We fly supplies to mountain huts and mast sites without a road. Helicopters cost too much for 50 kg loads, and battery drones turn back halfway. We need an unmanned cargo multicopter with electric rotors, fed by an on-board gas turbine generator that burns the kerosene our depots already stock.

The load hangs on a four-leg sling and is set down before the aircraft lands beside it. Crews work on grass and gravel, also in light rain. They bring the aircraft in a box trailer and must ready it without tools. It must be possible to stop everything from outside the rotors' reach. If the turbine quits, or one rotor fails, the aircraft must still come down under control.

The builder is a small machining and sheet-metal shop. It has no vacuum furnace, and no tool made for a single piece may cost more than 6,000 euros.

| Target | Value |
|---|---|
| Volume | 20 a year |
| Take-off mass | 150 kg at most |
| Payload | 50 kg |
| Flight at full payload | 1 hour |
| Hover after the turbine stops | 45 s |
| One rotor lost | thrust still equals weight |
| Landing area, rotors turning | 2.6 x 2.6 m |
| In the trailer | 1.7 m wide, 1.2 m high |
| Hard landing, load set down | 3 g, with half as much drag from any side |
| Parking slope | 10 degrees |
| Depot's ground supply | 300 V DC |
| Build cost | 65,000 euros |

## Design

**What 150 kg asks of the rotors**

Take-off weight is 150 x 9.81 = 1,472 N, or 368 N at each of four corners. I budget 75 kg dry, 50 kg payload and 25 kg fuel. Landing happens without the payload, at 100 kg. At 3 g on the two legs that touch first, each leg takes 1,470 N down and 735 N of drag.

**Eight rotors inside a 2.6 m square**

Four single rotors lose at once: one failure drops a corner. Eight separate discs of 0.91 m, set round a three-by-three square, need 2.73 m. Shrunk to 0.86 m they fit the landing area, but their motors still span 1.83 m, so the arms would need hinges to enter the trailer.

I stack the rotors in pairs at four corners, 1,400 mm across and 1,150 mm lengthwise. With 912 mm propellers the tips sweep 2,312 x 2,062 mm. The lower rotor works in the upper one's wake, which costs power. A pair gives about 590 N at 4,100 rpm, 360 N of it from the upper rotor.

Hover takes an estimated 9.1 N m per rotor, at 3,200 rpm above and 3,350 below: 4 x 9.1 x (335 + 351) = 25 kW at the shafts, and about 28 kW from the bus. The 96 x 30 outrunner kit is rated at 11 N m, with 16 N m peak. That suits direct drive, so there is no gearbox. Two 6902 bearings carry each shaft, clamped so that it takes thrust both ways. Upper and lower motors are therefore the same; only the blades differ in hand.

**Blades that fold by hand**

Over the motors the aircraft is 1,506 mm wide, so only the blades must fold. Each turns 93 degrees either side of open, on a stainless bush between a milled 7075 hub and a plate. The M8 screw clamps the bush, not the blade; PTFE washers and a wave spring set the friction. With its mass centre about 0.2 m from the rotor axis, a 140 g blade pulls 0.14 x 0.2 x 429² = 5.2 kN at 4,100 rpm. That is 70 MPa in the screw, in double shear.

**A ladder of one tube**

Carbon tube would save mass, but the cost aim points to 6061 square tube, 40 x 40 x 2, for beams, rails, cross members and legs. Welding would soften it at its most loaded joints, so laser-cut gussets and bolts join it. Crush sleeves let the bolts clamp without denting the walls.

With both ends lifting, the beam is worst at the bolt holes 200 mm from the middle: 590 N x 470 mm over 2,980 mm³ gives 93 MPa, before the gussets help. At each corner two milled jaws grip both arms, and the beam is bedded between them in epoxy.

The legs stand inside the rails, each with a brace plate running along the rail. Fore-and-aft drag bends a leg at its lowest brace bolt: 735 N x 470 mm over 3,650 mm³ is 95 MPa. The cargo eyes sit on the legs 300 mm above the ground, lower than the tank, so the sling passes under it.

**Fuel below, fire above**

The turbine lies lengthwise on top, on four isolators, with its exhaust aft. Slung below, its intake would sit closer to the grit of gravel sites. The 32 litre tank hangs under the frame with its middle 20 mm from the frame's, so burning 25 kg shifts the balance by about 3 mm. It is rotomoulded HDPE, the cheap tool at this volume. Two 2.5 x 30 mm bands carry it: at 3 g each rear foot sees 235 N x 21 mm over the 24 mm³ beside its bolt hole, or about 200 MPa, above the 193 MPa yield of 5052-H32 even without drag, so the bands must be thicker. A stainless shield stands between it and the exhaust; how warm the tank gets has to be measured.

**Thirty-three kilowatts at 95,000 rpm**

A generator at 12,000 rpm would need 26 N m and a gearbox. At turbine speed, 33 kW is only 3.3 N m, so a small Halbach machine suffices. It sits in the intake, where a webbed housing gives its heat to the incoming air. A floating 5 mm hexagon quill couples the shafts and takes up their offset; at 3.3 N m it carries about 140 MPa.

The turbine has one centrifugal and one axial wheel. Without a vacuum furnace we can't cast the hot wheel, so it is bought balanced, as is the compressor wheel. The guide vane ring is investment-cast in 310 steel and turned. Casings are spun from stainless sheet, since spinning needs only a mandrel: at 2.6 bar the drum carries 0.26 x 141 / 2.5 = 15 MPa. Diffuser, shields and inlet casing are turned from 6061, and the diffuser's passages are milled.

**One bus, two sources, two stops**

The depot's supply sets 300 V. Hover then draws about 95 A, which 16 mm² cable carries. The generator feeds the bus through a rectifier, and a 266 V, 2.2 Ah battery through a 35 kW converter, each behind its own contactor. The battery also cranks the turbine. Eight fused ways feed the rotors.

A button on the distribution box serves at rest, a radio stop while the rotors turn, from a hand transmitter that comes with the aircraft. Either opens both contactors and cuts pump and fuel valves. Speed controllers are potted and converters sealed against rain.

Rotor cables run along the frame into the arms, tied up clear of the lower rotors. Fuel goes from tank to header tank, pump and valves, then to the engine in PFA hose.

**Building and opening it again**

The ladder is bolted first, then come legs and converters. The spool is balanced in its own bearings with both wheels on, and isn't opened again. The power unit drops on as one piece, and tank and equipment tray hang below. Arms are built on the bench and hung on the clamp bolts; removing the jaw that isn't bonded frees them, once their cables are untied and unplugged. Blades go on last.

**Check against the brief**

- Take-off mass: held at 150 kg by fuelling to the limit. The pieces add up to about 77 kg dry, not 75, which leaves 23 kg of fuel at full payload; to be weighed. If the 1.2 kg of stator, magnets and flux ring in each motor grows with peak torque, the stronger motors alone add 8 x 1.2 x (25 / 16 - 1) = 5 kg. Savings of that size are not found yet, and without them the hour stays missed.
- Payload, 50 kg: met on estimate for mass, 77 + 23 + 50 = 150 kg, and thrust, 4 x 590 = 2,360 N against 1,472 N; how long it can be carried depends on the hover power below.
- One hour: missed on paper. At 28 kW I estimate 22 kg of fuel an hour, so 63 minutes. But if each pair works as one disc, the ideal power is already 22 kW; with 60% of the bus power becoming useful, hover needs 37 kW, more than the generator gives. One rotor pair must be measured on a stand first. To get down to the 29 kW that 23 kg of fuel can feed, the propellers must grow to 912 x 37 / 29 = 1,160 mm, with motors 1,400 mm apart both ways (2,560 mm over the tips). These motors must be stronger, and their mass saved elsewhere. All this is for sea-level air: the huts' altitude must be asked for, since thin air costs thrust and turbine power.
- Turbine stopped, 45 s: missed on paper, still to be tested. It takes 0.35 of the battery's 0.58 kWh at 28 kW; at 37 kW the converter falls short, at 29 kW it suffices.
- One rotor lost: missed on paper, still to be tested. The lone rotor and the opposite corner give 360 N each, the other two corners 376 N. The lone motor then runs near 15 N m, above its rating, so this is for descent only. If hover needs 37 kW, that becomes 15 x 37 / 28 = 20 N m, past the 16 N m peak, and with the larger propellers 20 x 1,160 / 912 = 25 N m, so this case must size the new motors.
- Landing area: met as drawn, 2,312 x 2,062 mm. The larger propellers take 2,560 mm both ways, only 40 mm under the limit, so this must be checked again once the stand has settled their size.
- Trailer: met, 1,506 mm wide with all blades folded inboard and about 1,020 mm high.
- Hard landing: missed on paper, still to be tested. The tank bands yield, so they must be thicker. Fore and aft the leg itself holds, at about 100 MPa with its axial load against a 240 MPa yield; sideways the braces do little, because they lie along the rails. Drag of half the load also tips it, as 187 / 650 is only 0.29: the legs need side struts, and must splay below the lower rotors' blades to feet 750 mm apart both ways. That gives 375 / 650 = 0.58, which leaves room for error in the estimated height of the mass centre.
- Slope: met on estimate. Feet 374 mm apart tip at about 16 degrees with the mass centre 650 mm up. The narrow stance is the price of legs inside the rails.
- Ground supply: the voltage fits, 300 / 72 = 4.17 V a cell, but nothing in the model limits the charge to 11 A. Whether the depot's supply does must be asked; if not, a charger has to go between.
- Stop from outside: open. The radio stop works from a hand transmitter on the ground, but its contacts open only on command, so a dead receiver stops nothing. A check that bars the start until the radio stop has been tried must be added.
- Ready without tools: met, the blades open and the charging plug unscrews by hand.
- Light rain: to be tested, once the 0.5 mm gaps round the rotor plugs, which lead into the 300 V box, are sealed.
- Grass and gravel: not met yet, as the intake has no screen against grit that the rotors throw up.
- Volume: not shown until the shop's hours for 20 aircraft, with 160 rotor units, are added up; of the pieces made to our drawings, only the vane ring and the tank need moulds, and the spun ones mandrels. Cost and tool limit: not costed; bought wheels, stock tube and spun casings serve them, but parts, moulds and mandrels must be priced before release.

Other weak spots: the motors' torque margin in hover is thin, and gone if hover needs 37 kW, so winding temperature needs measuring. The rear turbine bearing's temperature is unknown until the first engine runs. There is no containment ring, so people stay clear while it turns. A steel ring round each wheel must hold a burst hub; its thickness has to be worked out, and its mass, like that of the wider legs, saved elsewhere, since the hour takes all 23 kg of fuel.

Not yet in the model that follows, and all holding up its release:
- larger propellers and their motors, with the satellite antenna moved out from under the blades
- wider, strutted legs and thicker tank bands
- burst rings
- an intake screen, seals round the rotor plugs and the radio stop's start check
- savings for the mass that all these add

design.py (build123d, millimetres) builds the pieces and their assembly, and ends with product, the parts list, where each made piece names the folder of its shop programs. Its other words: bodies: what moves as one, the first standing still; joins: how the copies of a body hold; joints: a tree, each at 0 in the pose drawn; stops: copies that meet at the end of a range; couples: gears, screws, belts and cables; cables: drawn only; order: each copy with the way it comes from, and how far; show: about six seconds of the product at work; carries: the load of its use; yearly: how many are made in a year; spec: the ratings, loads, sizes and flows of such a product; drives: what moves each axis; tools: tool points with their payload; balances: it walks, flies, swims or balances. Part 1 of 4:

FILE: design.py
"""Hybrid gas turbine cargo multicopter: a turbine generator feeds eight folding rotors on a ladder frame."""

from functools import cache
from math import atan2, cos, degrees, hypot, radians, sin, tan

from build123d import *


# ---------------------------------------------------------------- frame
SPAN, WHEELBASE = 1400, 1150  # between the rotor axes
FRAME_Z, ENGINE_Z = 620, 840
TUBE, TUBE_WALL = 40, 2
HALF = TUBE / 2
TOP_Z, UNDER_Z = FRAME_Z + HALF, FRAME_Z - HALF
BEAM_Y, RAIL_X, CROSS_Y = WHEELBASE / 2, 230, 140
GUSSET_T, GUSSET_W, GUSSET_L = 3, 90, 75
LEG_X, LEG_Y, LEG_TOP, LEG_BOLT = RAIL_X - TUBE - GUSSET_T, 290, 648, 9
BRACE_REACH, BRACE_DROP, BRACE_EDGE = 85, 150, 14  # plate between leg and rail: its bolts along the rail and down the leg
FOOT_H, CAP_H, PLUG_DEPTH = 12, 4, 10
BEAM_L, RAIL_L, CROSS_L, LEG_L = 888, WHEELBASE - TUBE, 2 * RAIL_X - TUBE, LEG_TOP - FOOT_H
GUSSET_BAR, GUSSET_STEM = (-30, 30), (35, 62)
GUSSET_HOLES = [(x, 0) for x in GUSSET_BAR] + [(0, y) for y in GUSSET_STEM]
SLEEVE_D, SLEEVE_WALL, SLEEVE_PLAY = {6: 10, 8: 12}, 1.5, 0.2  # crush sleeves by bolt size
SLEEVE_ROOM = 0.3  # just more than the tube scatters; the sleeves are faced to length
SLEEVE_L = TUBE - TUBE_WALL - SLEEVE_ROOM  # a sleeve stands on the far wall and ends below the near face, so that its bolt clamps the tube
EYE_Z, SLING_Z = 300, 60  # cargo eyes on the legs, lower than the tank, and where their sling meets
JAW_X, JAW_L, JAW_H, JAW_T, JAW_GAP, JAW_EDGE = 413, 62, 126, 18, 20, 1.5
JAW_BED, JAW_HOLE = 0.15, 8.2  # epoxy all round the beam takes up the tubes' tolerance; close holes set each motor upright
ARM_RISE = 44
JAW_BOLTS = (-ARM_RISE, 0, ARM_RISE)
ISOLATOR_D, ISOLATOR_H = 30, 20
FRONT_FEET, REAR_FEET = 100, 50
PITCH = {3: 0.5, 4: 0.7, 5: 0.8, 6: 1, 8: 1.25}  # ISO 261 coarse
CLEAR = {3: 3.4, 4: 4.5, 5: 5.5, 6: 6.6, 8: 9}  # ISO 273 medium
PRESS, SEAT, BOND, PIN_FIT = 0.03, 0.01, 0.02, 0.02  # on the diameter: a press fit, a k5 journal, a bonded H7 seat, a dowel's press
SLIP, BELL_PRESS = 0.1, 0.09  # on the diameter: an end shield's pilot, the flux ring on its cap
EDGE_BREAK = 0.2  # brushed onto the cut edges of sheet that is too large for the tumbler
SPIN_FIT = 0.04  # on the diameter: magnet rotor and turbine wheel, whose seats open by 0.025 and 0.015 at speed

# ---------------------------------------------------------------- rotor unit: origin on the arm's axis under the motor, +x outboard, +z toward the propeller
ARM_D, ARM_WALL, ARM_IN, ARM_OUT = 40, 2, -332, 41
ARM_BOLT_X = JAW_X - SPAN / 2
ARM_DOWEL_X, ARM_DOWEL_D, ARM_CABLE_X, ARM_CABLE_D = -30, 5, -120, 14
TIE_X, CLIP_Z, CLIP_SET, CABLE_D, CABLE_PITCH = 363, 559.5, 11, 8, 11  # ties and clips of the rotor cables
FRONT_TIE_X, RAIL_TIE_Y, CABLE_DIP = 145, 450, 15  # these ties keep them out of the lower rotors; they dip under the gussets' nuts
MOUNT_R, MOUNT_TOP, MOUNT_PILOT, PILOT_DEPTH, CLAMP_GAP = 46, 24, 36, 2.5, 0.5
CASE_X, CASE_L, CASE_W, CASE_R, CASE_UNDER, CASE_TOP, CASE_NECK = -110, 110, 62, 5, 8, 33, 5
POCKET_L, POCKET_W, POCKET_R, POCKET_DEPTH, LEAD_SLOT = 92, 44, 6, 10, 12
STRAP_X, STRAP_W, STRAP_T, STRAP_EAR, STRAP_SCREW = (-145, -95), 16, 4, 13, 26
LID_T, FIN_H, FIN_T, FIN_PITCH, FINS = 3, 7, 2, 7, 13
LID_SCREWS, THREAD_DEPTH = (100, 52), {3: 9, 4: 9, 5: 14}
CAP_T, CAP_BOSS_R, CAP_BOSS_H, CAP_RECESS_R, CAP_SINK, CAP_SINK_D, CAP_EDGE = 24, 28, 13, 22, 6.5, 11, 2
MOTOR_SCREWS = 52
MOTOR_R, MOTOR_TOP, BASE_R, BASE_TOP = 53, 76, 50, 33
CORE_Z, CORE_H, CORE_R, CORE_BORE_R, SLOTS, POLES = 38, 30, 48, 30, 24, 28
MAGNET_R, AIR_GAP, BELL_Z, BELL_UNDER = 51, 0.6, 37, 73
MOTOR_BEARING, MOTOR_BEARING_Z = (15, 28, 7), (33, 56)  # 6902
SHAFT_FLANGE_R, SHAFT_FLANGE_Z, HUB_PILOT, HUB_SCREWS = 21, 65, 15, 22
PIVOT, PIVOT_HOLE, HUB_W, HUB_T, HUB_PLATE_T = 36, 8.1, 40, 11, 4
ROOT_R, ROOT_T, ROOT_L, SHIM_T, FOLD = 17, 9, 28, 0.5, 93
WAVE_BORE, WAVE_D, WAVE_ROOM, WAVE_T = 13, 24, 0.7, 0.3  # a wave spring sets the blade's friction
BUSH_D, BUSH_L = 12, ROOT_T + 2 * SHIM_T + WAVE_ROOM  # the blade's screw, at 20 N m, clamps this bush between hub and plate
ROOT_Z = MOTOR_TOP + HUB_T + SHIM_T
BLADE_Z, HUB_TOP = ROOT_Z + ROOT_T / 2, MOTOR_TOP + HUB_T + BUSH_L
HUB_BLOCK = 2 * (PIVOT - ROOT_R / sin(radians(FOLD)) + HUB_W / 2 / tan(radians(FOLD)))  # its corners stop the blades
BLADE_ROWS = [  # from the pivot, chord, thickness, pitch angle, share of the chord ahead of the span line
    (24, 30, 8, 0, 0.5), (40, 38, 8, 7, 0.48), (65, 62, 8, 20, 0.43), (100, 80, 8, 24, 0.4), (150, 77, 7, 21, 0.4),
    (230, 60, 5, 16, 0.4), (320, 42, 4, 12, 0.4), (385, 31, 3, 10, 0.4), (420, 20, 2, 10, 0.4)]
UNITS = [  # side, end, upper or lower, parking angle of the folded blades
    (1, -1, 1, 188), (-1, -1, 1, 8), (1, 1, 1, 180), (-1, 1, 1, 0),
    (1, -1, -1, 78), (-1, -1, -1, 141), (1, 1, -1, 85), (-1, 1, -1, 119)]  # four propellers can't lift it, so the lower motors carry theirs too

# ---------------------------------------------------------------- power unit: z along the shaft from the middle of the frame, aft; y up
FLANGE_R, FLANGE_T, DUCT_R, SPIGOT_R, SPIGOT_H, TIE_R, TIES = 100, 6, 75, 80, 2, 93, 6
LIP_R, LIP_Z = 87, -172
FLANGE_EDGE = 0.5  # chamfers on the flanges' rims
GEN_FRONT, GEN_REAR, GEN_BORE_R, GEN_SKIN_R, WEB_W = -114, -24, 42, 51, 18
GEN_MID = (GEN_FRONT + GEN_REAR) / 2
PHASE_Z, THERMISTOR_Z = (-92, -69, -46), -92
GLAND_D, GLAND_PITCH, GLAND_DEPTH = 12, 1.5, 11  # EN 62444 M12 x 1.5
SHIELD_SCREW_R, SHIELD_VENT_R, SHIELD_VENT_D, SHIELD_FACE, SHIELD_BACK = 46.5, 19, 5, -125, -20
GEN_BEARING, GEN_BEARING_Z = (12, 28, 8), (-118, -28)  # 6001 hybrid ceramic
HALBACH_Z, HALBACH_L, HALBACH_R, HALBACH_BORE_R, DISC_T, SLEEVE_T = -100, 64, 17, 10, 5, 3
COIL_L, COIL_BORE_R = 76, 21
LEAD_WAY_W, LEAD_WAY_TOP, LEAD_WAY_R = 26, 49, 7  # the stator's leads slide along these to their glands, and are potted in them
IMPELLER_R, IMPELLER_Z, IMPELLER_H, IMPELLER_DISC, IMPELLER_VANES = 28, -138, 12, 8, 6  # low vanes on a thick disc, which their pull at speed doesn't dish
DOME_R, DOME_T, DOME_Z, DOME_END, DOME_SCREW_Z, DOME_VENT_Z, DOME_VENT_D, DOME_HOLE_R = 52, 1, -155, -113, -119, -134, 6, 2
QUILL_AF, QUILL_L, QUILL_SEAT, QUILL_PLAY, QUILL_FLOAT = 5, 60, 7, 0.05, 0.5
QUILL_PILOT, QUILL_BORE, CHIP_ROOM, GEN_END, NOSE_Z = 5.1, 6.2, 2, -18, 2  # its sockets in the ends of the two shafts
WHEEL_R, WHEEL_NOSE_R, WHEEL_Z, WHEEL_BLADES, WHEEL_BLADE_T, WHEEL_SWEEP_R = 50, 12, 11, 9, 1.6, 60
WHEEL_WRAP, WHEEL_BLADE_L, HUB_BEND = 59, 32, 24  # the tips meet the air at 64 degrees and turn it over their whole length
INDUCER_R, TIP_GAP, WHEEL_ROOM, SINK_D = 32, 0.4, 0.6, 9.2
SPEED_ANGLE, SPEED_Z, SPEED_THREAD, NECK_R = 180, 14.5, 12, 70  # the speed sensor looks at the compressor's tips
DISC_R, DISC_Z, VANE_Z, WHEEL_FLOOR, DIFFUSER_BACK = 122, 29, 36, 42, 50
PINCH_R, VANE_FLOOR = 55, 40  # the passage narrows behind the wheel, so that the air meets the vanes along their line; throat 680 mm2
VANES, VANE_TIP_R, VANE_ANGLE, VANE_WEDGE, VANE_PIPE_AT, VANE_SCREW_AT = 12, 56, 68, 6, 56, 80
FUEL_VANE, OIL_VANE, DOWEL_VANES, DOWEL_D = 0, 4, (2, 8), 4
DOWEL_SLOT = (4.55, 4.05)  # the first dowel locates the diffuser; the second only clocks it, in a slot along the line between them
CORE_BEARING, CORE_BEARING_Z = (15, 32, 9), (48, 187)  # 6002 hybrid ceramic
TUNNEL_R, TUNNEL_FLANGE_R, TUNNEL_SCREW_R, TUNNEL_END, SPRING_H, BLEED_D = 22, 36, 29, 198, 2, 3
TUNNEL_WAIST = (17, 72, 180, 12)  # radius, from, to, length of its flanks: little heat comes forward along it
DAMPER_PLAY, DAMPER_DEPTH, DAMPER_W = 0.06, 1.2, 2  # the cold outer ring and the generator's two float in O-rings of 1.5 cord, squeezed by 20%
DAMPER_END = 0.15  # end room, so that the tunnel's screws never clamp the cold outer ring
GEN_SPRING_T, CORE_SPRING_T = 0.35, 0.4  # strip of the wave springs that preload the generator's and the turbine's bearings
SLIDE_PLAY = 0.03  # the hot one slides under its spring, on a film of oil
FOIL_T, SEAL_D, SEAL_DEPTH = 0.5, 6.4, 2  # the hot gasket; gland that squeezes an O-ring 4 x 1.5 onto its pipe by 20%
GASKET_T, GASKET_GAP = 1, 0.8  # the two cold gaskets, free and squeezed
DRUM_R, DRUM_T, DRUM_BORE_R, JOINT_Z, JOINT_R, JOINT_SCREW_R, JOINT_SCREWS = 141, 2.5, 101, 90, 157, 151, 24
DRUM_KNUCKLE, HOT_T, HOT_FLAT_R, HOT_KNEE, HOT_END = 16, 1.5, 75, (112, 172, 50), 208  # for 2.6 bar
IGNITER_Z, IGNITER_ANGLES, IGNITER_PORT, BOSS_D, BOSS_H = 77, (75, 105), 8, 12, 10
LINER_R, LINER_T, LINER_Z, LINER_KNEE, LINER_END, LINER_BORE_R, HEAD_T = 100, 0.8, 70, 150, 187, 29, 1
POST_R, POST_D, POST_PIN, LINER_PLAY = 45, 8, 4, 0.4  # three posts hold the liner's head; its tail slides on the vane ring as it grows
LINER_HOLES = ((92, 4, 18), (114, 6, 18), (138, 10, 12))  # place, diameter, count: primary, secondary, dilution air
INNER_HOLES = ((88, 3, 12), (110, 4, 12), (135, 4, 12), (160, 4, 12))
STICKS, STICK_R, STICK_D, STICK_WALL, STICK_L, STICK_BEND, STICK_BACK, STICK_TURN = 6, 66, 10, 1, 52, 20, 28, 80
PIPE_D, PIPE_WALL, PIPE_BEND, PIPE_END, RING_Z, RING_SWEEP, OIL_Z = 4, 0.5, 8, DISC_Z - 8, 60, 325, 65
STAY_T, STAY_W, STAY_H, BRAZE_GAP = 1.5, 12, 13, 0.05  # a stay under each liner post carries the fuel ring
PIPE_LEAD, PIPE_LEAD_ANGLE = 1, 18  # a taper, its edges polished round, leads each pipe through its O-ring (ISO 3601-2)
GAS_HUB_R, GAS_TIP_R, SHROUD_R, SHROUD_Z, SHROUD_END = 38, 52.5, 56, 184, 222
TRACK_R, TRACK_Z = 53, 205  # the shroud is bored where the wheel runs
COOLING_R, COOLING_D, COOLING_HOLES = 26, 1.5, 6  # 1% of the air washes the rear bearing's seat and the wheel's face
NOZZLE_VANES, NOZZLE_Z, NOZZLE_END, NOZZLE_FLANGE_R, NOZZLE_FLANGE_Z, EXHAUST_SCREW_R, EXHAUST_SCREWS = 11, 192, 204, 71, 202, 64.5, 8
NOZZLE_VANE, NOZZLE_VANE_T = ((-9, 2), (-2, 7), (9, 9.5)), (2, 2)  # camber line at the hub (round it, along it); thickness at root and tip; throat 1090 mm2
TURBINE_BLADES, TURBINE_Z, TURBINE_L, TURBINE_R, ROOT_BLEND = 19, 207, 12, 52.5, 0.6
TURBINE_BLADE, TURBINE_BLADE_T = ((4, 1.5), (2, 6.5), (-4, 10.5)), (2.5, 1.3)  # throat 1870 mm2
TURBINE_HUB_R, TURBINE_HUB_L, TURBINE_LAND, TURBINE_PILOT = 16, 26, 5, 6
EXHAUST_R, EXHAUST_T, EXHAUST_END, EXHAUST_FLANGE_T, PROBE_Z, PROBE_ANGLE = 57, 1, 320, 2, 265, 180
CONE_R, CONE_TIP_R, CONE_END, CONE_T, CONE_HOLE_R = 37, 8, 310, 0.8, 2  # the tail cone slows the gas behind the wheel
STRUT_Z, STRUT_L, STRUT_T, STRUT_ANGLES = 232, 26, 1, (90, 210, 330)
CRADLE_T, CRADLE_BEND, CRADLE_FOOT = 4, 6, 20
FOOT_Y = TOP_Z + ISOLATOR_H - ENGINE_Z
EAR_X, EAR_SCREWS = 124, (2, 42)
SHIELD_T, SHIELD_W, SHIELD_WING, SHIELD_END = 0.6, 140, 22, 330
DRUM_Z = DISC_Z - GASKET_GAP - DRUM_T
HOT_Z = JOINT_Z + GASKET_GAP
RING_PLATE_Z, EXHAUST_Z = HOT_Z + HOT_T, HOT_END + HOT_T

# ---------------------------------------------------------------- equipment
CONVERTER_Y, CONVERTER_L, CONVERTER_W, CONVERTER_TOP, CONVERTER_H, CONVERTER_FOOT, CONVERTER_BOLTS = -5, 160, 40, 72, 120, 8, (-55, 55)
COOLER_Y, COOLER_H, COOLER_FINS, COOLER_PITCH, COOLER_FIN_T, PHASE_Y, PHASE_SET = 13, 40, 27, 3, 0.8, 62, 20  # the rectifier's fins and phase glands
FAN_W, FAN_H, FAN_BORE, FAN_SCREWS = 80, 38, 76, 71.5  # the standard 80 mm fan frame
TANK_W, TANK_L, TANK_H, TANK_R, TANK_WALL, TANK_Y, TANK_TOP = 300, 500, 235, 20, 3, 20, 587  # 32 litres
FILLER, FILLER_D, PICKUP, PICKUP_D = (100, -208), 25, (45, -208), 12  # from the middle of the tank
BAND_T, BAND_W, BAND_END, WAIST, PAD_SQUEEZE = 2.5, 30, 182, 4, 3
TRAY_Y, TRAY_L, TRAY_X, TRAY_Z, TRAY_T, TRAY_BOLTS = -407, 170, 205, 547, 2, (-67, 67)
BATTERY_X, BATTERY_SIZE, BATTERY_SCREWS = 142, (108, 164, 98), (70, 130)
CHARGE_AT, CHARGE_D, CHARGE_BOSS, CHARGE_THREAD, CHARGE_DROP = (-30, 51), 27, 10, 23, 36  # the ground lead's socket on the battery's rear face and its angle plug, M23 x 1
PUMP_X, PUMP_Y, PUMP_R, HEADER_X, HEADER_Y, HEADER_R, HEADER_L = -186, -420, 23, -120, -345, 35, 140
SADDLE_Y, SADDLE_L, SADDLE_DROP, TIE_W, TIE_T, TIE_Y, TIE_DIP = -395, 36, 12, 4.8, 1.2, (-9, 9), 5
SADDLE_SCREWS = [(x, y) for x in (-190, -105) for y in (-10, 10)]
BOX_W, BOX_H, BOX_WALL, BOX_POST = 160, 80, 3, 73  # distribution box
FUSE_Y, FUSE_SIZE, WAYS, WAY_Z, CONTACTOR_X, CONTACTOR_H, STUD_Y, SOURCE_Z = 50, (124, 30, 28), (-48, -16, 16, 48), 18, 32, 48, 11, 58
BOX_SCREWS = [(x, y) for x in (-50, 50) for y in (-FUSE_Y, FUSE_Y)] + [(s * CONTACTOR_X + x, 0) for s in (-1, 1) for x in (-14, 14)]
STOP_AT, BUS_T, LUG_T, STUD_L, DAMPING_T = (45, -50), 3, 3, 16, 3
RECEIVER_AT, RECEIVER_SIZE, SMALL_FEET = (0, -55), (44, 30, 14), [(-15, 0), (15, 0)]  # the radio stop; its screws and the antenna's
PLUG_D, PLUG_L, PLUG_THREAD, PLUG_REACH, SOCKET_Y = 20, 26, 16, 9, 76.5  # the rotor cables' plugs, M16 x 1
GROMMET = {"small": (8.5, 12), "large": (13, 17)}  # bore, panel hole
SHELF_X, SHELF_Z, SHELF_T, SHELF_Y, SHELF_END = 260, 450, 4, (-195, 5), 360
AVIONICS_X, AVIONICS_Y, AVIONICS_SIZE, AVIONICS_POST = 314, -95, (90, 200, 42), (76, 186)
BOARD_SIZE, BOARD_HOLES, BOARD_Z, BOARD_T, ENTRY_Z, ENTRY_D, LEAD_D = (76, 130), (66, 70), 8, 1.6, 16, 12, 7
APRON_RISE, APRON_PLAY = 3, 0.3  # the lid's aprons end above the leads' centres
SOCKETS = {  # across the board, at which end, ways
    "distribution": (-24, -1, 8), "pump": (-8, -1, 4), "left supply": (8, -1, 6), "right supply": (24, -1, 6), "antenna": (-16, 1, 4), "engine": (16, 1, 12)}
SOCKET_SET, PEG_SET, PEG_SPANS = 9, 4.32, {4: 0, 6: 0, 8: 4.7, 12: 10.7}  # Micro-Fit 3.0 headers: pins from the board's end, pegs from the pins
LEAD_Z, LEAD_RISE, RAIL_CLIP_Y, CROSS_CLIP_X = 420, 32, 370, 80  # clips of the 24 V leads and the antenna's
ANTENNA_X, ANTENNA_Z, ANTENNA_SIZE = -166, 700, (48, 48, 16)  # at the tail, under open sky and far from the converters
MAST_X, MAST_Y, MAST_W, MAST_T = -196, BEAM_Y - sum(GUSSET_STEM) / 2, 50, 2

UP = (Align.CENTER, Align.CENTER, Align.MIN)
DOWN = (Align.CENTER, Align.CENTER, Align.MAX)


# ================================================================ sketches and features
def outline(points, plane=Plane.XZ):
    """A closed sketch through (u, v); a third number rounds that corner or, if negative, chamfers it."""
    with BuildSketch(plane) as sketch:
        Polygon(*[p[:2] for p in points], align=None)
        for u, v, *edge in points:
            if edge and edge[0]:
                corner = sketch.vertices().sort_by_distance((u, v, 0))[0]
                fillet(corner, edge[0]) if edge[0] > 0 else chamfer(corner, -edge[0])
    return sketch.sketch


def sheet_section(points, t):
    """The corners of a sheet that lies left of the line through (u, v, inner bend radius)."""
    ways = [(Vector(*b[:2]) - Vector(*a[:2])).normalized() for a, b in zip(points, points[1:])]
    near, far = [], []
    for p, a, b in zip(points, [ways[0], *ways], [*ways, ways[-1]]):
        shift = Vector(-a.Y - b.Y, a.X + b.X) * (t / (1 + a.dot(b)))
        radii = (0, 0) if len(p) == 2 else (p[2] + t, p[2]) if a.cross(b).Z > 0 else (p[2], p[2] + t)
        near.append((p[0], p[1], radii[0]))
        far.append((p[0] + shift.X, p[1] + shift.Y, radii[1]))
    return near + far[::-1]


def ring_section(bore_r, r, z0, z1, edge=0):
    return [(bore_r, z0, -edge), (r, z0, -edge), (r, z1, -edge), (bore_r, z1, -edge)]


def polar(r, angle):
    return r * cos(radians(angle)), r * sin(radians(angle))


def grid(x, y):
    return [(a * x / 2, b * y / 2) for a in (-1, 1) for b in (-1, 1)]


def circle_of(r, count, start=0):
    return [polar(r, start + k * 360 / count) for k in range(count)]


def radial(r, angle, z):
    """A place on a round wall, its z pointing outward."""
    return Plane((*polar(r, angle), z), x_dir=(0, 0, 1), z_dir=(*polar(1, angle), 0)).location


def facing(origin, way):
    return Plane(origin, z_dir=way).location


def holes(points, z, d, depth, way=1):
    """Holes from the face at z, which looks up (way 1) or down (way -1)."""
    with Locations(*[(x, y, z) for x, y in points]):
        Cylinder(d / 2, depth, align=DOWN if way > 0 else UP, mode=Mode.SUBTRACT)


def blind_threads(points, z, d, way=1):
    holes(points, z, d, THREAD_DEPTH[d], way)
    holes(points, z, d - PITCH[d], THREAD_DEPTH[d] + 3 * PITCH[d], way)


def lead_in(at, d, way=1):
    """0.5 x 45 degrees at the mouth of a bore in a face that looks up (way 1) or down (way -1)."""
    with Locations(Plane(at, z_dir=(0, 0, -way))):
        Cone(d / 2 + 0.5, d / 2 - 0.5, 1, align=UP, mode=Mode.SUBTRACT)


def break_edges(sheet, t, size):
    """Chamfers both edges of every cut face of a sheet; at size 0 it stays as the laser leaves it."""
    across = lambda edge: abs(edge.length - t) < 1e-4
    if size:
        chamfer({edge for face in sheet.faces() if any(map(across, face.edges())) for edge in face.edges() if not across(edge)}, size)


def side_holes(places, d, depth):
    with Locations(*places):
        Cylinder(d / 2, depth, align=DOWN, mode=Mode.SUBTRACT)


def mouths(upright=(), across=()):
    """Where crush sleeves enter a tube along x, and their bolts: upright (x, bolt) from +z, across (x, z, bolt) from +y."""
    return [(Pos(x, 0, HALF), bolt) for x, bolt in upright] + [(facing((x, HALF, z), (0, 1, 0)), bolt) for x, z, bolt in across]


def frame_tube(length, sleeved):
    """40 x 40 x 2 tube along x; the near wall passes each sleeve, the far wall only its bolt."""
    with BuildPart() as tube:
        with BuildSketch(Plane.YZ):
            Rectangle(TUBE, TUBE)
            Rectangle(TUBE - 2 * TUBE_WALL, TUBE - 2 * TUBE_WALL, mode=Mode.SUBTRACT)
        extrude(amount=length / 2, both=True)
        for mouth, bolt in sleeved:
            side_holes([mouth], CLEAR[bolt], TUBE)
            side_holes([mouth], SLEEVE_D[bolt] + SLEEVE_PLAY, HALF)
    return tube.part


def round_tube(d, wall, length):
    with BuildPart() as tube:
        with BuildSketch():
            Circle(d / 2)
            Circle(d / 2 - wall, mode=Mode.SUBTRACT)
        extrude(amount=length)
    return tube.part


def turned(section):
    with BuildPart() as piece:
        revolve(outline(section), Axis.Z)
    return piece.part


# ================================================================ standard parts
CAP_HEAD = {3: (5.5, 2.5), 4: (7, 3), 5: (8.5, 4), 6: (10, 5), 8: (13, 6)}  # ISO 4762: head, key
BUTTON_HEAD = {3: (5.7, 1.65, 2), 4: (7.6, 2.2, 2.5), 8: (14, 4.4, 5)}  # ISO 7380: head, height, key
LOCK_NUT = {6: (10, 5.2, 7), 8: (13, 6.8, 9.2)}  # ISO 7040: flats, hexagon, height
THIN_NUT = {8: (13, 4), 10: (16, 5), 12: (18, 6)}  # ISO 4035


def screw(d, length, head, key, key_depth):
    with BuildPart() as piece:
        revolve(outline([(0, -length), (d / 2, -length, -0.1 * d), *head, (0, head[-1][1])]), Axis.Z)
        with BuildSketch(Plane.XY.offset(head[-1][1])):
            RegularPolygon(key / 2, 6, major_radius=False)
        extrude(amount=-key_depth, mode=Mode.SUBTRACT)
    return piece.part


@cache
def cap_screw(d, length):
    head, key = CAP_HEAD[d]
    return screw(d, length, [(d / 2, 0), (head / 2, 0), (head / 2, d, -0.1 * d)], key, 0.55 * d)


@cache
def button_screw(d, length):
    head, h, key = BUTTON_HEAD[d]
    return screw(d, length, [(d / 2, 0), (head / 2, 0), (head / 2, 0.15 * h), (0.4 * head, 0.65 * h), (0.22 * head, h)], key, 0.6 * h)


@cache
def sunk_screw(d, length):
    return screw(d, length, [(d / 2, -0.62 * d), (1.12 * d, 0)], 0.625 * d, 0.44 * d)


@cache
def tapping_screw(length):
    return turned([(0, -length), (0.3, -length), (1.45, 2.3 - length), (1.45, 0), (2.75, 0), (2.75, 2.4, 1), (0, 2.4)])


def nut(d, flats, h, collar=0):
    with BuildPart() as piece:
        with BuildSketch():
            RegularPolygon(flats / 2, 6, major_radius=False)
        extrude(amount=h)
        revolve(outline([(0, 0), (flats / 2, 0), (0.6 * flats, 0.08 * flats), (0.6 * flats, h - 0.08 * flats), (flats / 2, h), (0, h)]), Axis.Z, mode=Mode.INTERSECT)
        if collar:
            Cylinder(0.47 * flats, collar, align=UP)
        Hole(d / 2)
    return piece.part


@cache
def lock_nut(d):
    return nut(d, *LOCK_NUT[d])


@cache
def thin_nut(d):
    return nut(d, *THIN_NUT[d])


@cache
def washer(bore, d, t):
    return turned(ring_section(bore / 2, d / 2, 0, t))


@cache
def dowel(d, length):
    return turned([(0, 0), (d / 2, 0, -0.1 * d), (d / 2, length, -0.1 * d), (0, length)])


@cache
def inner_ring(bore, d, width):
    return turned([(bore / 2, 0, -0.3), (r := bore / 2 + 0.16 * (d - bore), 0), (r, width), (bore / 2, width, -0.3)])


@cache
def outer_ring(bore, d, width):
    return turned([(r := bore / 2 + 0.16 * (d - bore) + 0.25, 0), (d / 2, 0, -0.3), (d / 2, width, -0.3), (r, width)])


@cache
def o_ring(bore):
    with BuildPart() as ring:
        Torus(bore / 2 + 0.75, 0.75)
    return ring.part


@cache
def make_gland():
    with BuildPart() as gland:
        revolve(outline([(3.5, -8), (6, -8), (6, 5.5), (8.4, 5.5), (8.4, 22, 4), (3.5, 22)]), Axis.Z)
        with BuildSketch():
            RegularPolygon(7.5, 6, major_radius=False)
            Circle(5, mode=Mode.SUBTRACT)
        extrude(amount=3.5)
    return gland.part


@cache
def grommet(size):
    """Nylon, which bears kerosene; four slit legs snap behind the wall."""
    bore, r, end = GROMMET[size][0] / 2, GROMMET[size][1] / 2 - 0.1, -BOX_WALL - 2
    with BuildPart() as bushing:
        revolve(outline([(r - 1, end), (r - 0.4, end), (r + 0.45, -BOX_WALL), (r, -BOX_WALL), (r, 0), (r + 2, 0), (r + 2, 2, 1), (bore, 2), (bore, 1), (r - 1, 1)]), Axis.Z)
        with PolarLocations(r, 4, 45):
            Box(4, 1.5, -end, align=DOWN, mode=Mode.SUBTRACT)
    return bushing.part


@cache
def make_split_grommet():
    """Slit, so that it goes round a lead that has its plug."""
    r, end = ENTRY_D / 2, -BOX_WALL - 2
    return turned([(LEAD_D / 2, end), (r + 1, end, 0.5), (r + 1, -BOX_WALL), (r, -BOX_WALL), (r, 0), (r + 1, 0), (r + 1, 2, 0.5), (LEAD_D / 2, 2)])


# ================================================================ frame
BRACE_HOLES = [(-LEG_BOLT, -LEG_BOLT), (LEG_BOLT, LEG_BOLT), (-BRACE_REACH, 0), (0, -BRACE_DROP)]  # out along the rail, up: through leg and rail, rail alone, leg alone
LEG_MID = FOOT_H + LEG_L / 2
BEAM_MOUTHS = mouths([(s * RAIL_X + x, 6) for s in (-1, 1) for x in GUSSET_BAR], [(s * JAW_X, 0, 8) for s in (-1, 1)])
RAIL_MOUTHS = mouths(
    [(s * (BEAM_Y - y), 6) for s in (-1, 1) for y in GUSSET_STEM] + [(s * CROSS_Y + y, 6) for s in (-1, 1) for y in GUSSET_BAR] + [(TRAY_Y + y, 6) for y in TRAY_BOLTS],
    [(s * (LEG_Y + y), z, 8) for s in (-1, 1) for y, z in BRACE_HOLES if z > -HALF] + [(CONVERTER_Y + y, 0, 6) for y in CONVERTER_BOLTS])
FRONT_MOUTHS, REAR_MOUTHS = (mouths([(s * (RAIL_X - x), 6) for s in (-1, 1) for x in GUSSET_STEM] + [(s * feet, 8) for s in (-1, 1)]) for feet in (FRONT_FEET, REAR_FEET))
LEG_MOUTHS = mouths([(EYE_Z - LEG_MID, 8)], [(FRAME_Z + z - LEG_MID, y, 8) for y, z in BRACE_HOLES if y > -HALF])


@cache
def make_beam():
    return frame_tube(BEAM_L, BEAM_MOUTHS)


@cache
def make_rail():
    return frame_tube(RAIL_L, RAIL_MOUTHS)


@cache
def make_front_cross_member():
    return frame_tube(CROSS_L, FRONT_MOUTHS)


@cache
def make_rear_cross_member():
    return frame_tube(CROSS_L, REAR_MOUTHS)


@cache
def make_leg():
    return frame_tube(LEG_L, LEG_MOUTHS)


@cache
def make_leg_brace():
    """Spreads a landing's drag over a hand's breadth of rail and of leg."""
    tip, toe = -BRACE_REACH - BRACE_EDGE, -BRACE_DROP - BRACE_EDGE
    with BuildPart() as brace:
        extrude(outline([(HALF, HALF, 5), (tip, HALF, 5), (tip, -HALF, 5), (-HALF, toe, 5), (HALF, toe, 5)], Plane.XY), GUSSET_T, dir=(0, 0, 1))
        holes(BRACE_HOLES, GUSSET_T, CLEAR[8], GUSSET_T)
    return brace.part


@cache
def make_gusset():
    corners = [(GUSSET_W / 2, -HALF, 5), (GUSSET_W / 2, HALF, 5), (HALF, GUSSET_L, 5)]
    with BuildPart() as gusset:
        extrude(outline(corners + [(-x, y, r) for x, y, r in corners[::-1]], Plane.XY), GUSSET_T, dir=(0, 0, 1))
        holes(GUSSET_HOLES, GUSSET_T, CLEAR[6], GUSSET_T)
    return gusset.part


@cache
def make_small_sleeve():
    return round_tube(SLEEVE_D[6], SLEEVE_WALL, SLEEVE_L)


@cache
def make_large_sleeve():
    return round_tube(SLEEVE_D[8], SLEEVE_WALL, SLEEVE_L)


@cache
def make_clamp_jaw():
    """Two jaws close on the two arms alone, and the beam between these is bedded in; the seats open downward."""
    with BuildPart() as jaw:
        with BuildSketch():
            RectangleRounded(JAW_L, JAW_H, 4)
        extrude(amount=JAW_T)
        chamfer(jaw.faces().sort_by(Axis.Z)[-1].edges(), JAW_EDGE)
        with BuildSketch(Plane.YZ):
            with Locations((-ARM_RISE, -JAW_GAP / 2), (ARM_RISE, -JAW_GAP / 2)):
                Circle(ARM_D / 2)
            with Locations((0, -JAW_GAP / 2)):
                Rectangle(TUBE + 2 * JAW_BED, TUBE + 2 * JAW_BED)
        extrude(amount=JAW_L, both=True, mode=Mode.SUBTRACT)
        holes([(0, y) for y in JAW_BOLTS], JAW_T, JAW_HOLE, JAW_T)
    return jaw.part


@cache
def tube_plug(height):
    """Its ribs are 37 across as sold; drawn as fitted"""
    with BuildPart() as plug:
        with BuildSketch():
            RectangleRounded(TUBE, TUBE, 3)
        extrude(amount=height)
        fillet(plug.faces().sort_by(Axis.Z)[-1].edges(), 2)
        Box(TUBE - 6, TUBE - 6, PLUG_DEPTH, align=DOWN)
        with Locations(*[(0, 0, -z) for z in (2, 5, 8)]):
            Box(TUBE - 2 * TUBE_WALL, TUBE - 2 * TUBE_WALL, 1.5)
        Box(TUBE - 10, TUBE - 10, PLUG_DEPTH, align=DOWN, mode=Mode.SUBTRACT)
    return plug.part


@cache
def make_cargo_eye():
    """An M8 eye nut that swivels to the sling."""
    with BuildPart() as eye:
        Cone(10, 8, 9, align=UP)
        with Locations((0, 0, 22)):
            Torus(14, 4, rotation=(0, 90, 0))
        Cylinder(4, 14, align=UP, mode=Mode.SUBTRACT)
    return eye.part


@cache
def make_isolator():
    with BuildPart() as mount:
        Cylinder(ISOLATOR_D / 2, ISOLATOR_H, align=UP)
        holes([(0, 0)], ISOLATOR_H, 8, 9)
        holes([(0, 0)], 0, 8, 9.5, -1)
    return mount.part


# ================================================================ rotor unit
@cache
def make_arm():
    with BuildPart() as arm:
        with BuildSketch(Plane.YZ.offset(ARM_IN)):
            Circle(ARM_D / 2)
            Circle(ARM_D / 2 - ARM_WALL, mode=Mode.SUBTRACT)
        extrude(amount=ARM_OUT - ARM_IN)
        side_holes([facing((ARM_BOLT_X, ARM_D / 2, 0), (0, 1, 0))], JAW_HOLE, ARM_D)
        holes([(ARM_CABLE_X, 0)], ARM_D / 2, ARM_CABLE_D, ARM_D / 2)
        holes([(ARM_DOWEL_X, 0)], ARM_D / 2, ARM_DOWEL_D + 0.2, ARM_D / 2)
    return arm.part


STRAP_HOLES = [(x, s * STRAP_SCREW) for x in STRAP_X for s in (-1, 1)]
LID_HOLES = [(CASE_X + x, y) for x, y in grid(*LID_SCREWS)]
BASE_VENTS, BASE_VENT_D = circle_of(23.5, 8), 9
MOTOR_HOLES, HUB_HOLES, PIVOTS = grid(MOTOR_SCREWS, MOTOR_SCREWS), grid(HUB_SCREWS, HUB_SCREWS), [(0, -PIVOT), (0, PIVOT)]


@cache
def make_motor_mount():
    """Saddle on the arm: the motor's pad, and the case of its controller."""
    with BuildPart() as mount:
        with BuildSketch() as plan:
            Circle(MOUNT_R)
            with Locations((CASE_X / 2 - CASE_L / 4, 0)):
                RectangleRounded(CASE_L / 2 - CASE_X, CASE_W, CASE_R)
            fillet([v for v in plan.vertices() if -MOUNT_R < v.X < 0], 8)
        extrude(amount=MOUNT_TOP)
        with BuildSketch():
            with Locations((CASE_X, 0)):
                RectangleRounded(CASE_L, CASE_W, CASE_R)
        extrude(amount=CASE_TOP)
        with BuildSketch():
            with Locations((CASE_X, 0)):
                Rectangle(CASE_L + 2 * CASE_NECK, CASE_W + 10)
            with Locations(*[(x, 0) for x in STRAP_X]):
                Rectangle(STRAP_W, CASE_W + 10, mode=Mode.SUBTRACT)
        extrude(amount=CASE_UNDER, mode=Mode.SUBTRACT)
        Cylinder(ARM_D / 2, -2 * ARM_IN, rotation=(0, 90, 0), mode=Mode.SUBTRACT)
        with BuildSketch(Plane.XY.offset(CASE_TOP)):
            with Locations((CASE_X, 0)):
                RectangleRounded(POCKET_L, POCKET_W, POCKET_R)
        extrude(amount=-POCKET_DEPTH, mode=Mode.SUBTRACT)
        with Locations((CASE_X + CASE_L / 2, 0, MOUNT_TOP)):
            Box(CASE_L / 4, LEAD_SLOT, CASE_TOP, align=UP, mode=Mode.SUBTRACT)
        holes([(0, 0)], MOUNT_TOP, MOUNT_PILOT, PILOT_DEPTH)
        lead_in((0, 0, MOUNT_TOP), MOUNT_PILOT)
        holes([(ARM_CABLE_X, 0)], CASE_TOP, ARM_CABLE_D, CASE_TOP)
        holes([(ARM_DOWEL_X, 0)], MOUNT_TOP, ARM_DOWEL_D - PIN_FIT, MOUNT_TOP)
        holes(MOTOR_HOLES, MOUNT_TOP, CLEAR[6], MOUNT_TOP)
        blind_threads(LID_HOLES, CASE_TOP, 3)
        blind_threads(STRAP_HOLES, 0, 5, -1)
    return mount.part


@cache
def make_mount_cap():
    """Closes the saddle round the arm; the motor's four screws draw it up."""
    end = -CAP_T - CAP_BOSS_H
    with BuildPart() as cap:
        revolve(outline([(0, -CLAMP_GAP), (MOUNT_R, -CLAMP_GAP), (MOUNT_R, -CAP_T, -CAP_EDGE), (CAP_BOSS_R, -CAP_T), (CAP_BOSS_R, end, -CAP_EDGE), (0, end)]), Axis.Z)
        Cylinder(ARM_D / 2, 3 * MOUNT_R, rotation=(0, 90, 0), mode=Mode.SUBTRACT)
        holes([(0, 0)], end, 2 * CAP_RECESS_R, CAP_BOSS_H, -1)
        holes(MOTOR_HOLES, 0, CLEAR[6], CAP_T)
        holes(MOTOR_HOLES, -CAP_T, CAP_SINK_D, CAP_SINK, -1)
    return cap.part


@cache
def make_arm_strap():
    """Lies flat: its z runs along the arm, its y toward the mount."""
    with BuildPart() as strap:
        with BuildSketch() as plan:
            Circle(ARM_D / 2 + STRAP_T)
            RectangleRounded(CASE_W, 2 * STRAP_EAR, 1)
            fillet([v for v in plan.vertices() if abs(v.X) < STRAP_SCREW and v.Y < 0], 3.5)
            Circle(ARM_D / 2, mode=Mode.SUBTRACT)
            with Locations((0, CASE_W / 2 - CLAMP_GAP)):
                Rectangle(2 * CASE_W, CASE_W, mode=Mode.SUBTRACT)
        extrude(amount=STRAP_W / 2, both=True)
        side_holes([facing((s * STRAP_SCREW, 0, 0), (0, 1, 0)) for s in (-1, 1)], CLEAR[5], STRAP_EAR + 1)
    return strap.part


@cache
def make_controller_lid():
    with BuildPart() as lid:
        with BuildSketch():
            RectangleRounded(CASE_L, CASE_W, CASE_R)
        extrude(amount=LID_T)
        with BuildSketch(Plane.XY.offset(LID_T)):
            with GridLocations(FIN_PITCH, 0, FINS, 1):
                Rectangle(FIN_T, CASE_W)
        extrude(amount=FIN_H)
        holes(grid(*LID_SCREWS), LID_T, CLEAR[3], LID_T)
    return lid.part


@cache
def make_speed_controller():
    """Hangs from the lid by its six switches; the capacitors lie under the board."""
    with BuildPart() as board:
        with Locations((0, 0, -2.5)):
            Box(POCKET_L - 6, POCKET_W - 6, 1.6, align=DOWN)
        with GridLocations(22, 18, 3, 2):
            Box(15, 11, 2.5, align=DOWN)
        with Locations((-32, 0, -4.1), (12, 0, -4.1), (28, 0, -4.1)):
            Box(12, 30, 5, align=DOWN)
    return board.part


@cache
def make_lead_bush():
    return turned([(6, -5, -0.4), (r := ARM_CABLE_D / 2 - 0.05, -5), (r, 0), (9, 0), (9, 1), (6, 1, -0.4)])


@cache
def make_position_light():
    return turned([(0, -12), (stem := ARM_D / 2 - ARM_WALL - 0.25, -12, -1), (stem, 0), (ARM_D / 2 - 1, 0), (ARM_D / 2 - 1, 6, 4), (0, 6)])


LOW_Z, HIGH_Z = MOTOR_BEARING_Z
JOURNAL_R, RACE_R, RACE_W = MOTOR_BEARING[0] / 2, (MOTOR_BEARING[1] + BOND) / 2, MOTOR_BEARING[2]
BASE_SECTION = [
    (RACE_R, MOUNT_TOP - 2, -0.5), (MOUNT_PILOT / 2 - 0.03, MOUNT_TOP - 2, -0.5), (MOUNT_PILOT / 2 - 0.03, MOUNT_TOP), (BASE_R, MOUNT_TOP, -1),
    (BASE_R, BASE_TOP, -0.5), (CORE_BORE_R + 2, BASE_TOP), (CORE_BORE_R + 2, CORE_Z), (CORE_BORE_R - 0.03, CORE_Z), (CORE_BORE_R - 0.03, HIGH_Z + RACE_W, -1),
    (RACE_R, HIGH_Z + RACE_W, -0.5), (RACE_R, HIGH_Z), (RACE_R - 1.5, HIGH_Z), (RACE_R - 1.5, LOW_Z + RACE_W), (RACE_R, LOW_Z + RACE_W)]


@cache
def make_motor_base():
    with BuildPart() as base:
        revolve(outline(BASE_SECTION), Axis.Z)
        with BuildSketch(Plane.XY.offset(MOUNT_TOP)):  # three vents, and the way out for the leads
            with PolarLocations(BASE_R, 4):
                SlotOverall(2 * (BASE_R - CORE_BORE_R - 4), LEAD_SLOT + 2)
        extrude(amount=BASE_TOP - MOUNT_TOP, mode=Mode.SUBTRACT)
        holes(MOTOR_HOLES, BASE_TOP, 6, BASE_TOP)
        holes(BASE_VENTS, HIGH_Z + RACE_W, BASE_VENT_D, HIGH_Z)
    return base.part


@cache
def make_stator():
    """96 x 30, wound for 200 V."""
    with BuildPart() as stator:
        with BuildSketch(Plane.XY.offset(CORE_Z)):
            Circle(CORE_BORE_R + 4)
            with PolarLocations(CORE_R - 7.2, SLOTS):
                Rectangle(14, 4)
            with PolarLocations(CORE_R - 1.2, SLOTS):
                Rectangle(2, 9)
            Circle(CORE_BORE_R, mode=Mode.SUBTRACT)
        extrude(amount=CORE_H)
        lead_in((0, 0, CORE_Z), 2 * CORE_BORE_R, -1)
        with Locations((0, 0, CORE_Z + CORE_H / 2)):
            with PolarLocations(40, SLOTS):
                Box(10, 8, CORE_H + 7)
    return stator.part


@cache
def make_magnet_ring():
    with BuildPart() as ring:
        with BuildSketch(Plane.XY.offset(CORE_Z)):
            Circle(MAGNET_R - 0.03)
            Circle(CORE_R + AIR_GAP, mode=Mode.SUBTRACT)
            with PolarLocations(CORE_R + AIR_GAP, POLES):
                Rectangle(3, 2, mode=Mode.SUBTRACT)
        extrude(amount=CORE_H)
    return ring.part


FLUX_RING_SECTION = ring_section(MAGNET_R, MOTOR_R, BELL_Z, BELL_UNDER, 0.4)
BELL_SECTION = [
    (HUB_PILOT / 2, BELL_UNDER, -0.5), (CORE_R, BELL_UNDER), (CORE_R, BELL_UNDER - 5), (MAGNET_R + BELL_PRESS / 2, BELL_UNDER - 5, -0.5), (MAGNET_R + BELL_PRESS / 2, BELL_UNDER),
    (MOTOR_R, BELL_UNDER), (MOTOR_R, MOTOR_TOP, -2), (HUB_PILOT / 2, MOTOR_TOP)]
NUT_Z = LOW_Z - THIN_NUT[12][1]
MOTOR_SHAFT_SECTION = [  # M12 x 1 at the foot
    (0, NUT_Z - 1.5), (6, NUT_Z - 1.5, -0.7), (6, LOW_Z), (5.3, LOW_Z), (5.3, LOW_Z + 2), (JOURNAL_R + SEAT / 2, LOW_Z + 2, -0.5), (JOURNAL_R + SEAT / 2, HIGH_Z + RACE_W),
    (JOURNAL_R + 2, HIGH_Z + RACE_W), (JOURNAL_R + 2, SHAFT_FLANGE_Z), (SHAFT_FLANGE_R, SHAFT_FLANGE_Z, -0.5), (SHAFT_FLANGE_R, BELL_UNDER, -0.5),
    (HUB_PILOT / 2 + PRESS / 2, BELL_UNDER), (HUB_PILOT / 2 + PRESS / 2, MOTOR_TOP), (HUB_PILOT / 2 - PRESS / 2, MOTOR_TOP + 0.5), (HUB_PILOT / 2 - PRESS / 2, MOTOR_TOP + 4, -0.5), (0, MOTOR_TOP + 4)]
SPACER_SECTION = ring_section(JOURNAL_R + 0.1, JOURNAL_R + 2, LOW_Z + RACE_W, HIGH_Z, 0.3)


@cache
def make_flux_ring():
    return turned(FLUX_RING_SECTION)


@cache
def make_bell_cap():
    with BuildPart() as cap:
        revolve(outline(BELL_SECTION), Axis.Z)
        with BuildSketch(Plane.XY.offset(BELL_UNDER)):
            with PolarLocations(35, 6):
                RectangleRounded(18, 22, 6)
        extrude(amount=MOTOR_TOP - BELL_UNDER, mode=Mode.SUBTRACT)
        holes(HUB_HOLES, MOTOR_TOP, CLEAR[5], MOTOR_TOP - BELL_UNDER)
    return cap.part


@cache
def make_motor_shaft():
    with BuildPart() as shaft:
        revolve(outline(MOTOR_SHAFT_SECTION), Axis.Z)
        holes(HUB_HOLES, BELL_UNDER, 5, BELL_UNDER - SHAFT_FLANGE_Z)
    return shaft.part


@cache
def make_bearing_spacer():
    return turned(SPACER_SECTION)


@cache
def make_hub():
    with BuildPart() as hub:
        with BuildSketch(Plane.XY.offset(MOTOR_TOP)):
            SlotCenterToCenter(2 * PIVOT, HUB_W, rotation=90)
        extrude(amount=HUB_T)
        with BuildSketch(Plane.XY.offset(MOTOR_TOP)):
            Rectangle(HUB_W, HUB_BLOCK)
        extrude(amount=HUB_TOP - MOTOR_TOP)
        holes([(0, 0)], HUB_TOP, HUB_PILOT, HUB_TOP)
        lead_in((0, 0, MOTOR_TOP), HUB_PILOT, -1)
        holes(HUB_HOLES, HUB_TOP, CLEAR[5], HUB_TOP)
        holes(PIVOTS, HUB_TOP, 8, HUB_TOP)
    return hub.part


@cache
def make_hub_plate():
    with BuildPart() as plate:
        with BuildSketch():
            SlotCenterToCenter(2 * PIVOT, HUB_W, rotation=90)
        extrude(amount=HUB_PLATE_T)
        holes([(0, 0)], HUB_PLATE_T, HUB_PILOT, HUB_PLATE_T)
        holes(HUB_HOLES, HUB_PLATE_T, CLEAR[5], HUB_PLATE_T)
        holes(PIVOTS, HUB_PLATE_T, PIVOT_HOLE, HUB_PLATE_T)
    return plate.part


BUSH_SECTION = ring_section(PIVOT_HOLE / 2, BUSH_D / 2, 0, BUSH_L, 0.3)


@cache
def make_pivot_bush():
    return turned(BUSH_SECTION)


def aerofoil(x, chord, t, angle, ahead, hand):
    """A cambered section across the blade, which is an oval at the root."""
    oval = max(0, 1 - (x - BLADE_ROWS[0][0]) / 50)
    skins = []
    for side in (1, -1):
        points = []
        for k in range(9):
            along, full = (1 - cos(radians(k * 22.5))) / 2, side * sin(radians(k * 22.5))
            high = t / 2 * full * (oval + (1 - oval) * (1.25 - 0.85 * along)) + (1 - oval) * 0.14 * chord * along * (1 - along)
            v = Vector(x, (ahead - along) * chord, high).rotate(Axis.X, angle)
            points.append(Vector(v.X, hand * v.Y, v.Z))
        skins.append(Edge.make_spline(points, parameters=list(range(9))))
    return Face(Wire(skins))

def blade(hand):
    with BuildPart() as piece:
        loft([aerofoil(*row, hand) for row in BLADE_ROWS])
        with BuildSketch():
            Circle(ROOT_R)
            Rectangle(ROOT_L, 2 * ROOT_R, align=(Align.MIN, Align.CENTER))
        extrude(amount=ROOT_T / 2, both=True)
        holes([(0, 0)], ROOT_T / 2, BUSH_D + 0.1, ROOT_T)
    return piece.part


@cache
def make_blade_ccw():
    return blade(1)


@cache
def make_blade_cw():
    return blade(-1)


# ================================================================ generator
TIE_HOLES, SHIELD_HOLES, SHIELD_VENTS = circle_of(TIE_R, TIES), circle_of(SHIELD_SCREW_R, 3), circle_of(SHIELD_VENT_R, 6)
BELL_FACE = GEN_FRONT - CRADLE_T
GEN_A, GEN_B = GEN_FRONT + SPIGOT_H, GEN_REAR - SPIGOT_H  # the housing's recessed faces
FORE_Z, AFT_Z = GEN_BEARING_Z
GEN_JOURNAL_R, GEN_RACE_R, GEN_RACE_W = GEN_BEARING[0] / 2 + SEAT / 2, (GEN_BEARING[1] + DAMPER_PLAY) / 2, GEN_BEARING[2]
GEN_DAMPER_R, FORE_DAMPER_Z, AFT_DAMPER_Z = GEN_BEARING[1] / 2 + DAMPER_DEPTH, FORE_Z + GEN_RACE_W / 2, AFT_Z + GEN_RACE_W / 2
HALBACH_END, ROTOR_SEAT_R = HALBACH_Z + HALBACH_L, HALBACH_BORE_R + SPIN_FIT / 2
QUILL_Z = NOSE_Z + QUILL_SEAT - QUILL_FLOAT - QUILL_L
GEN_SOCKET_Z = QUILL_Z - QUILL_FLOAT + QUILL_SEAT
DOME_SCREWS = (90, 210, 330)
DOME_SEATS, DOME_VENTS = [radial(DOME_R, a, DOME_SCREW_Z) for a in DOME_SCREWS], [radial(DOME_R, 15 + 30 * k, DOME_VENT_Z) for k in range(12)]

INTAKE_SECTION = [
    (DUCT_R, GEN_A - 0.2), (DUCT_R, LIP_Z + 14, 24), (LIP_R - 3, LIP_Z), (LIP_R, LIP_Z, -1), (LIP_R, LIP_Z + 4), (DUCT_R + 3, LIP_Z + 18, 4), (DUCT_R + 3, BELL_FACE - FLANGE_T, 4),
    (FLANGE_R, BELL_FACE - FLANGE_T, -FLANGE_EDGE), (FLANGE_R, BELL_FACE, -FLANGE_EDGE), (SPIGOT_R - 0.03, BELL_FACE), (SPIGOT_R - 0.03, GEN_A - 0.2, -0.5)]
HOUSING_SECTION = [
    (GEN_BORE_R, GEN_A, -0.5), (SPIGOT_R, GEN_A), (SPIGOT_R, GEN_FRONT, -0.5), (FLANGE_R, GEN_FRONT, -FLANGE_EDGE), (FLANGE_R, GEN_FRONT + FLANGE_T, -FLANGE_EDGE), (SPIGOT_R, GEN_FRONT + FLANGE_T),
    (SPIGOT_R, GEN_REAR - FLANGE_T), (FLANGE_R, GEN_REAR - FLANGE_T, -FLANGE_EDGE), (FLANGE_R, GEN_REAR, -FLANGE_EDGE), (SPIGOT_R, GEN_REAR, -0.5), (SPIGOT_R, GEN_B), (GEN_BORE_R, GEN_B, -0.5)]
FRONT_SHIELD_SECTION = [
    (GEN_RACE_R - 2, SHIELD_FACE), (GEN_SKIN_R - 0.1, SHIELD_FACE, -1), (GEN_SKIN_R - 0.1, GEN_A), (GEN_BORE_R - SLIP / 2, GEN_A), (GEN_BORE_R - SLIP / 2, GEN_A + 4, -0.5),
    (GEN_RACE_R, GEN_A + 4, -0.5), (GEN_RACE_R, FORE_Z - SPRING_H), (GEN_RACE_R - 2, FORE_Z - SPRING_H)]
REAR_SHIELD_SECTION = [
    (GEN_RACE_R, GEN_B - 4, -0.5), (GEN_BORE_R - SLIP / 2, GEN_B - 4, -0.5), (GEN_BORE_R - SLIP / 2, GEN_B), (GEN_SKIN_R, GEN_B), (GEN_SKIN_R, SHIELD_BACK, -1),
    (GEN_BORE_R - 1, SHIELD_BACK), (GEN_RACE_R + 1, -6), (GEN_RACE_R - 2, -6), (GEN_RACE_R - 2, AFT_Z + GEN_RACE_W), (GEN_RACE_R, AFT_Z + GEN_RACE_W)]
GEN_SHAFT_SECTION = [  # M8 left-hand at the nose
    (0, IMPELLER_Z - 7), (4, IMPELLER_Z - 7, -0.8), (4, IMPELLER_Z), (3.2, IMPELLER_Z), (3.2, IMPELLER_Z + 2.65), (4 + SEAT, IMPELLER_Z + 2.65, -0.3), (4 + SEAT, IMPELLER_Z + IMPELLER_H),
    (GEN_JOURNAL_R, IMPELLER_Z + IMPELLER_H, -0.5), (GEN_JOURNAL_R, FORE_Z + GEN_RACE_W), (8, FORE_Z + GEN_RACE_W), (8, HALBACH_Z - DISC_T),
    (ROTOR_SEAT_R, HALBACH_Z - DISC_T, -0.5), (ROTOR_SEAT_R, HALBACH_END), (HALBACH_R, HALBACH_END), (HALBACH_R, HALBACH_END + DISC_T, -0.5),
    (8, HALBACH_END + DISC_T), (8, AFT_Z), (GEN_JOURNAL_R, AFT_Z), (GEN_JOURNAL_R, GEN_END, -0.5), (0, GEN_END)]
FLUX_DISC_SECTION = ring_section(HALBACH_BORE_R, HALBACH_R, HALBACH_Z - DISC_T, HALBACH_Z, 0.4)  # this disc and the shaft's collar are the rotor's balancing lands


@cache
def make_intake_bell():
    with BuildPart() as bell:
        revolve(outline(INTAKE_SECTION), Axis.Z)
        holes(TIE_HOLES, BELL_FACE, CLEAR[6], FLANGE_T)
    return bell.part


def air_ways():
    """Six ducts round the stator; the webs between them carry its heat into the intake air."""
    with BuildSketch(Plane.XY.offset(GEN_FRONT)) as ways:
        Circle(DUCT_R)
        Circle(GEN_SKIN_R, mode=Mode.SUBTRACT)
        with PolarLocations(DUCT_R, TIES, 30):
            Rectangle(DUCT_R, WEB_W, mode=Mode.SUBTRACT)
        fillet(ways.vertices(), 8)
    return ways.sketch


GLANDS = [radial(SPIGOT_R, 270, z) for z in PHASE_Z] + [radial(SPIGOT_R, 90, THERMISTOR_Z)]


@cache
def make_generator_housing():
    with BuildPart() as housing:
        revolve(outline(HOUSING_SECTION), Axis.Z)
        extrude(air_ways(), GEN_REAR - GEN_FRONT, dir=(0, 0, 1), mode=Mode.SUBTRACT)
        with BuildSketch(Plane.XY.offset(GEN_FRONT)):
            RectangleRounded(LEAD_WAY_W, 2 * LEAD_WAY_TOP, LEAD_WAY_R)
        extrude(amount=GEN_REAR - GEN_FRONT, mode=Mode.SUBTRACT)
        holes(TIE_HOLES, GEN_REAR, CLEAR[6], GEN_REAR - GEN_FRONT)
        blind_threads(SHIELD_HOLES, GEN_A, 4, -1)
        blind_threads(SHIELD_HOLES, GEN_B, 4)
        side_holes(GLANDS, GLAND_D, GLAND_DEPTH)
        side_holes(GLANDS, GLAND_D - GLAND_PITCH, SPIGOT_R - GEN_BORE_R + 2)
    return housing.part


@cache
def make_front_shield():
    with BuildPart() as shield:
        revolve(outline(FRONT_SHIELD_SECTION), Axis.Z)
        with Locations((0, 0, FORE_DAMPER_Z)):
            Cylinder(GEN_DAMPER_R, DAMPER_W, mode=Mode.SUBTRACT)
        holes(SHIELD_HOLES, GEN_A, CLEAR[4], GEN_A - SHIELD_FACE)
        holes(SHIELD_VENTS, GEN_A + 4, SHIELD_VENT_D, 20)
        side_holes(DOME_SEATS, 3, THREAD_DEPTH[3])
        side_holes(DOME_SEATS, 3 - PITCH[3], THREAD_DEPTH[3] + 3 * PITCH[3])
    return shield.part


@cache
def make_rear_shield():
    with BuildPart() as shield:
        revolve(outline(REAR_SHIELD_SECTION), Axis.Z)
        with Locations((0, 0, AFT_DAMPER_Z)):
            Cylinder(GEN_DAMPER_R, DAMPER_W, mode=Mode.SUBTRACT)
        holes(SHIELD_HOLES, SHIELD_BACK, CLEAR[4], SHIELD_BACK - GEN_B)
        holes(SHIELD_VENTS, GEN_B - 4, SHIELD_VENT_D, 30, -1)
    return shield.part


def hexagon(flats, z):
    with BuildSketch(Plane.XY.offset(z)) as sketch:
        RegularPolygon(flats / 2, 6, major_radius=False)
    return sketch.sketch


def quill_socket(z, way):
    """A blind hexagon in the face at z, which looks up (way 1) or down (way -1); spinning keeps its grease in."""
    holes([(0, 0)], z, QUILL_PILOT, QUILL_SEAT + CHIP_ROOM, way)
    extrude(hexagon(QUILL_AF + QUILL_PLAY, z), QUILL_SEAT, dir=(0, 0, -way), mode=Mode.SUBTRACT)


@cache
def make_quill():
    """Floats between the two shafts in molybdenum grease, and takes up their offset: 0.15 tilts it by 0.16 degrees."""
    with BuildPart() as quill:
        extrude(hexagon(QUILL_AF, 0), QUILL_L)
    return quill.part


@cache
def make_generator_shaft():
    with BuildPart() as shaft:
        revolve(outline(GEN_SHAFT_SECTION), Axis.Z)
        holes([(0, 0)], GEN_END, QUILL_BORE, GEN_END - GEN_SOCKET_Z)
        with Locations((0, 0, GEN_SOCKET_Z)):  # the drill's point leads the quill in
            Cone(0, QUILL_BORE / 2, QUILL_BORE / 2 / tan(radians(59)), align=DOWN, mode=Mode.SUBTRACT)
        quill_socket(GEN_SOCKET_Z, 1)
    return shaft.part


@cache
def make_flux_disc():
    return turned(FLUX_DISC_SECTION)


@cache
def make_magnet_sleeve():
    """Carbon fibre, wound on the kit's rotor at 530 MPa: it presses on the magnets with 93 MPa, and they pull with 57 at speed."""
    return turned(ring_section(HALBACH_R, HALBACH_R + SLEEVE_T, HALBACH_Z, HALBACH_END))
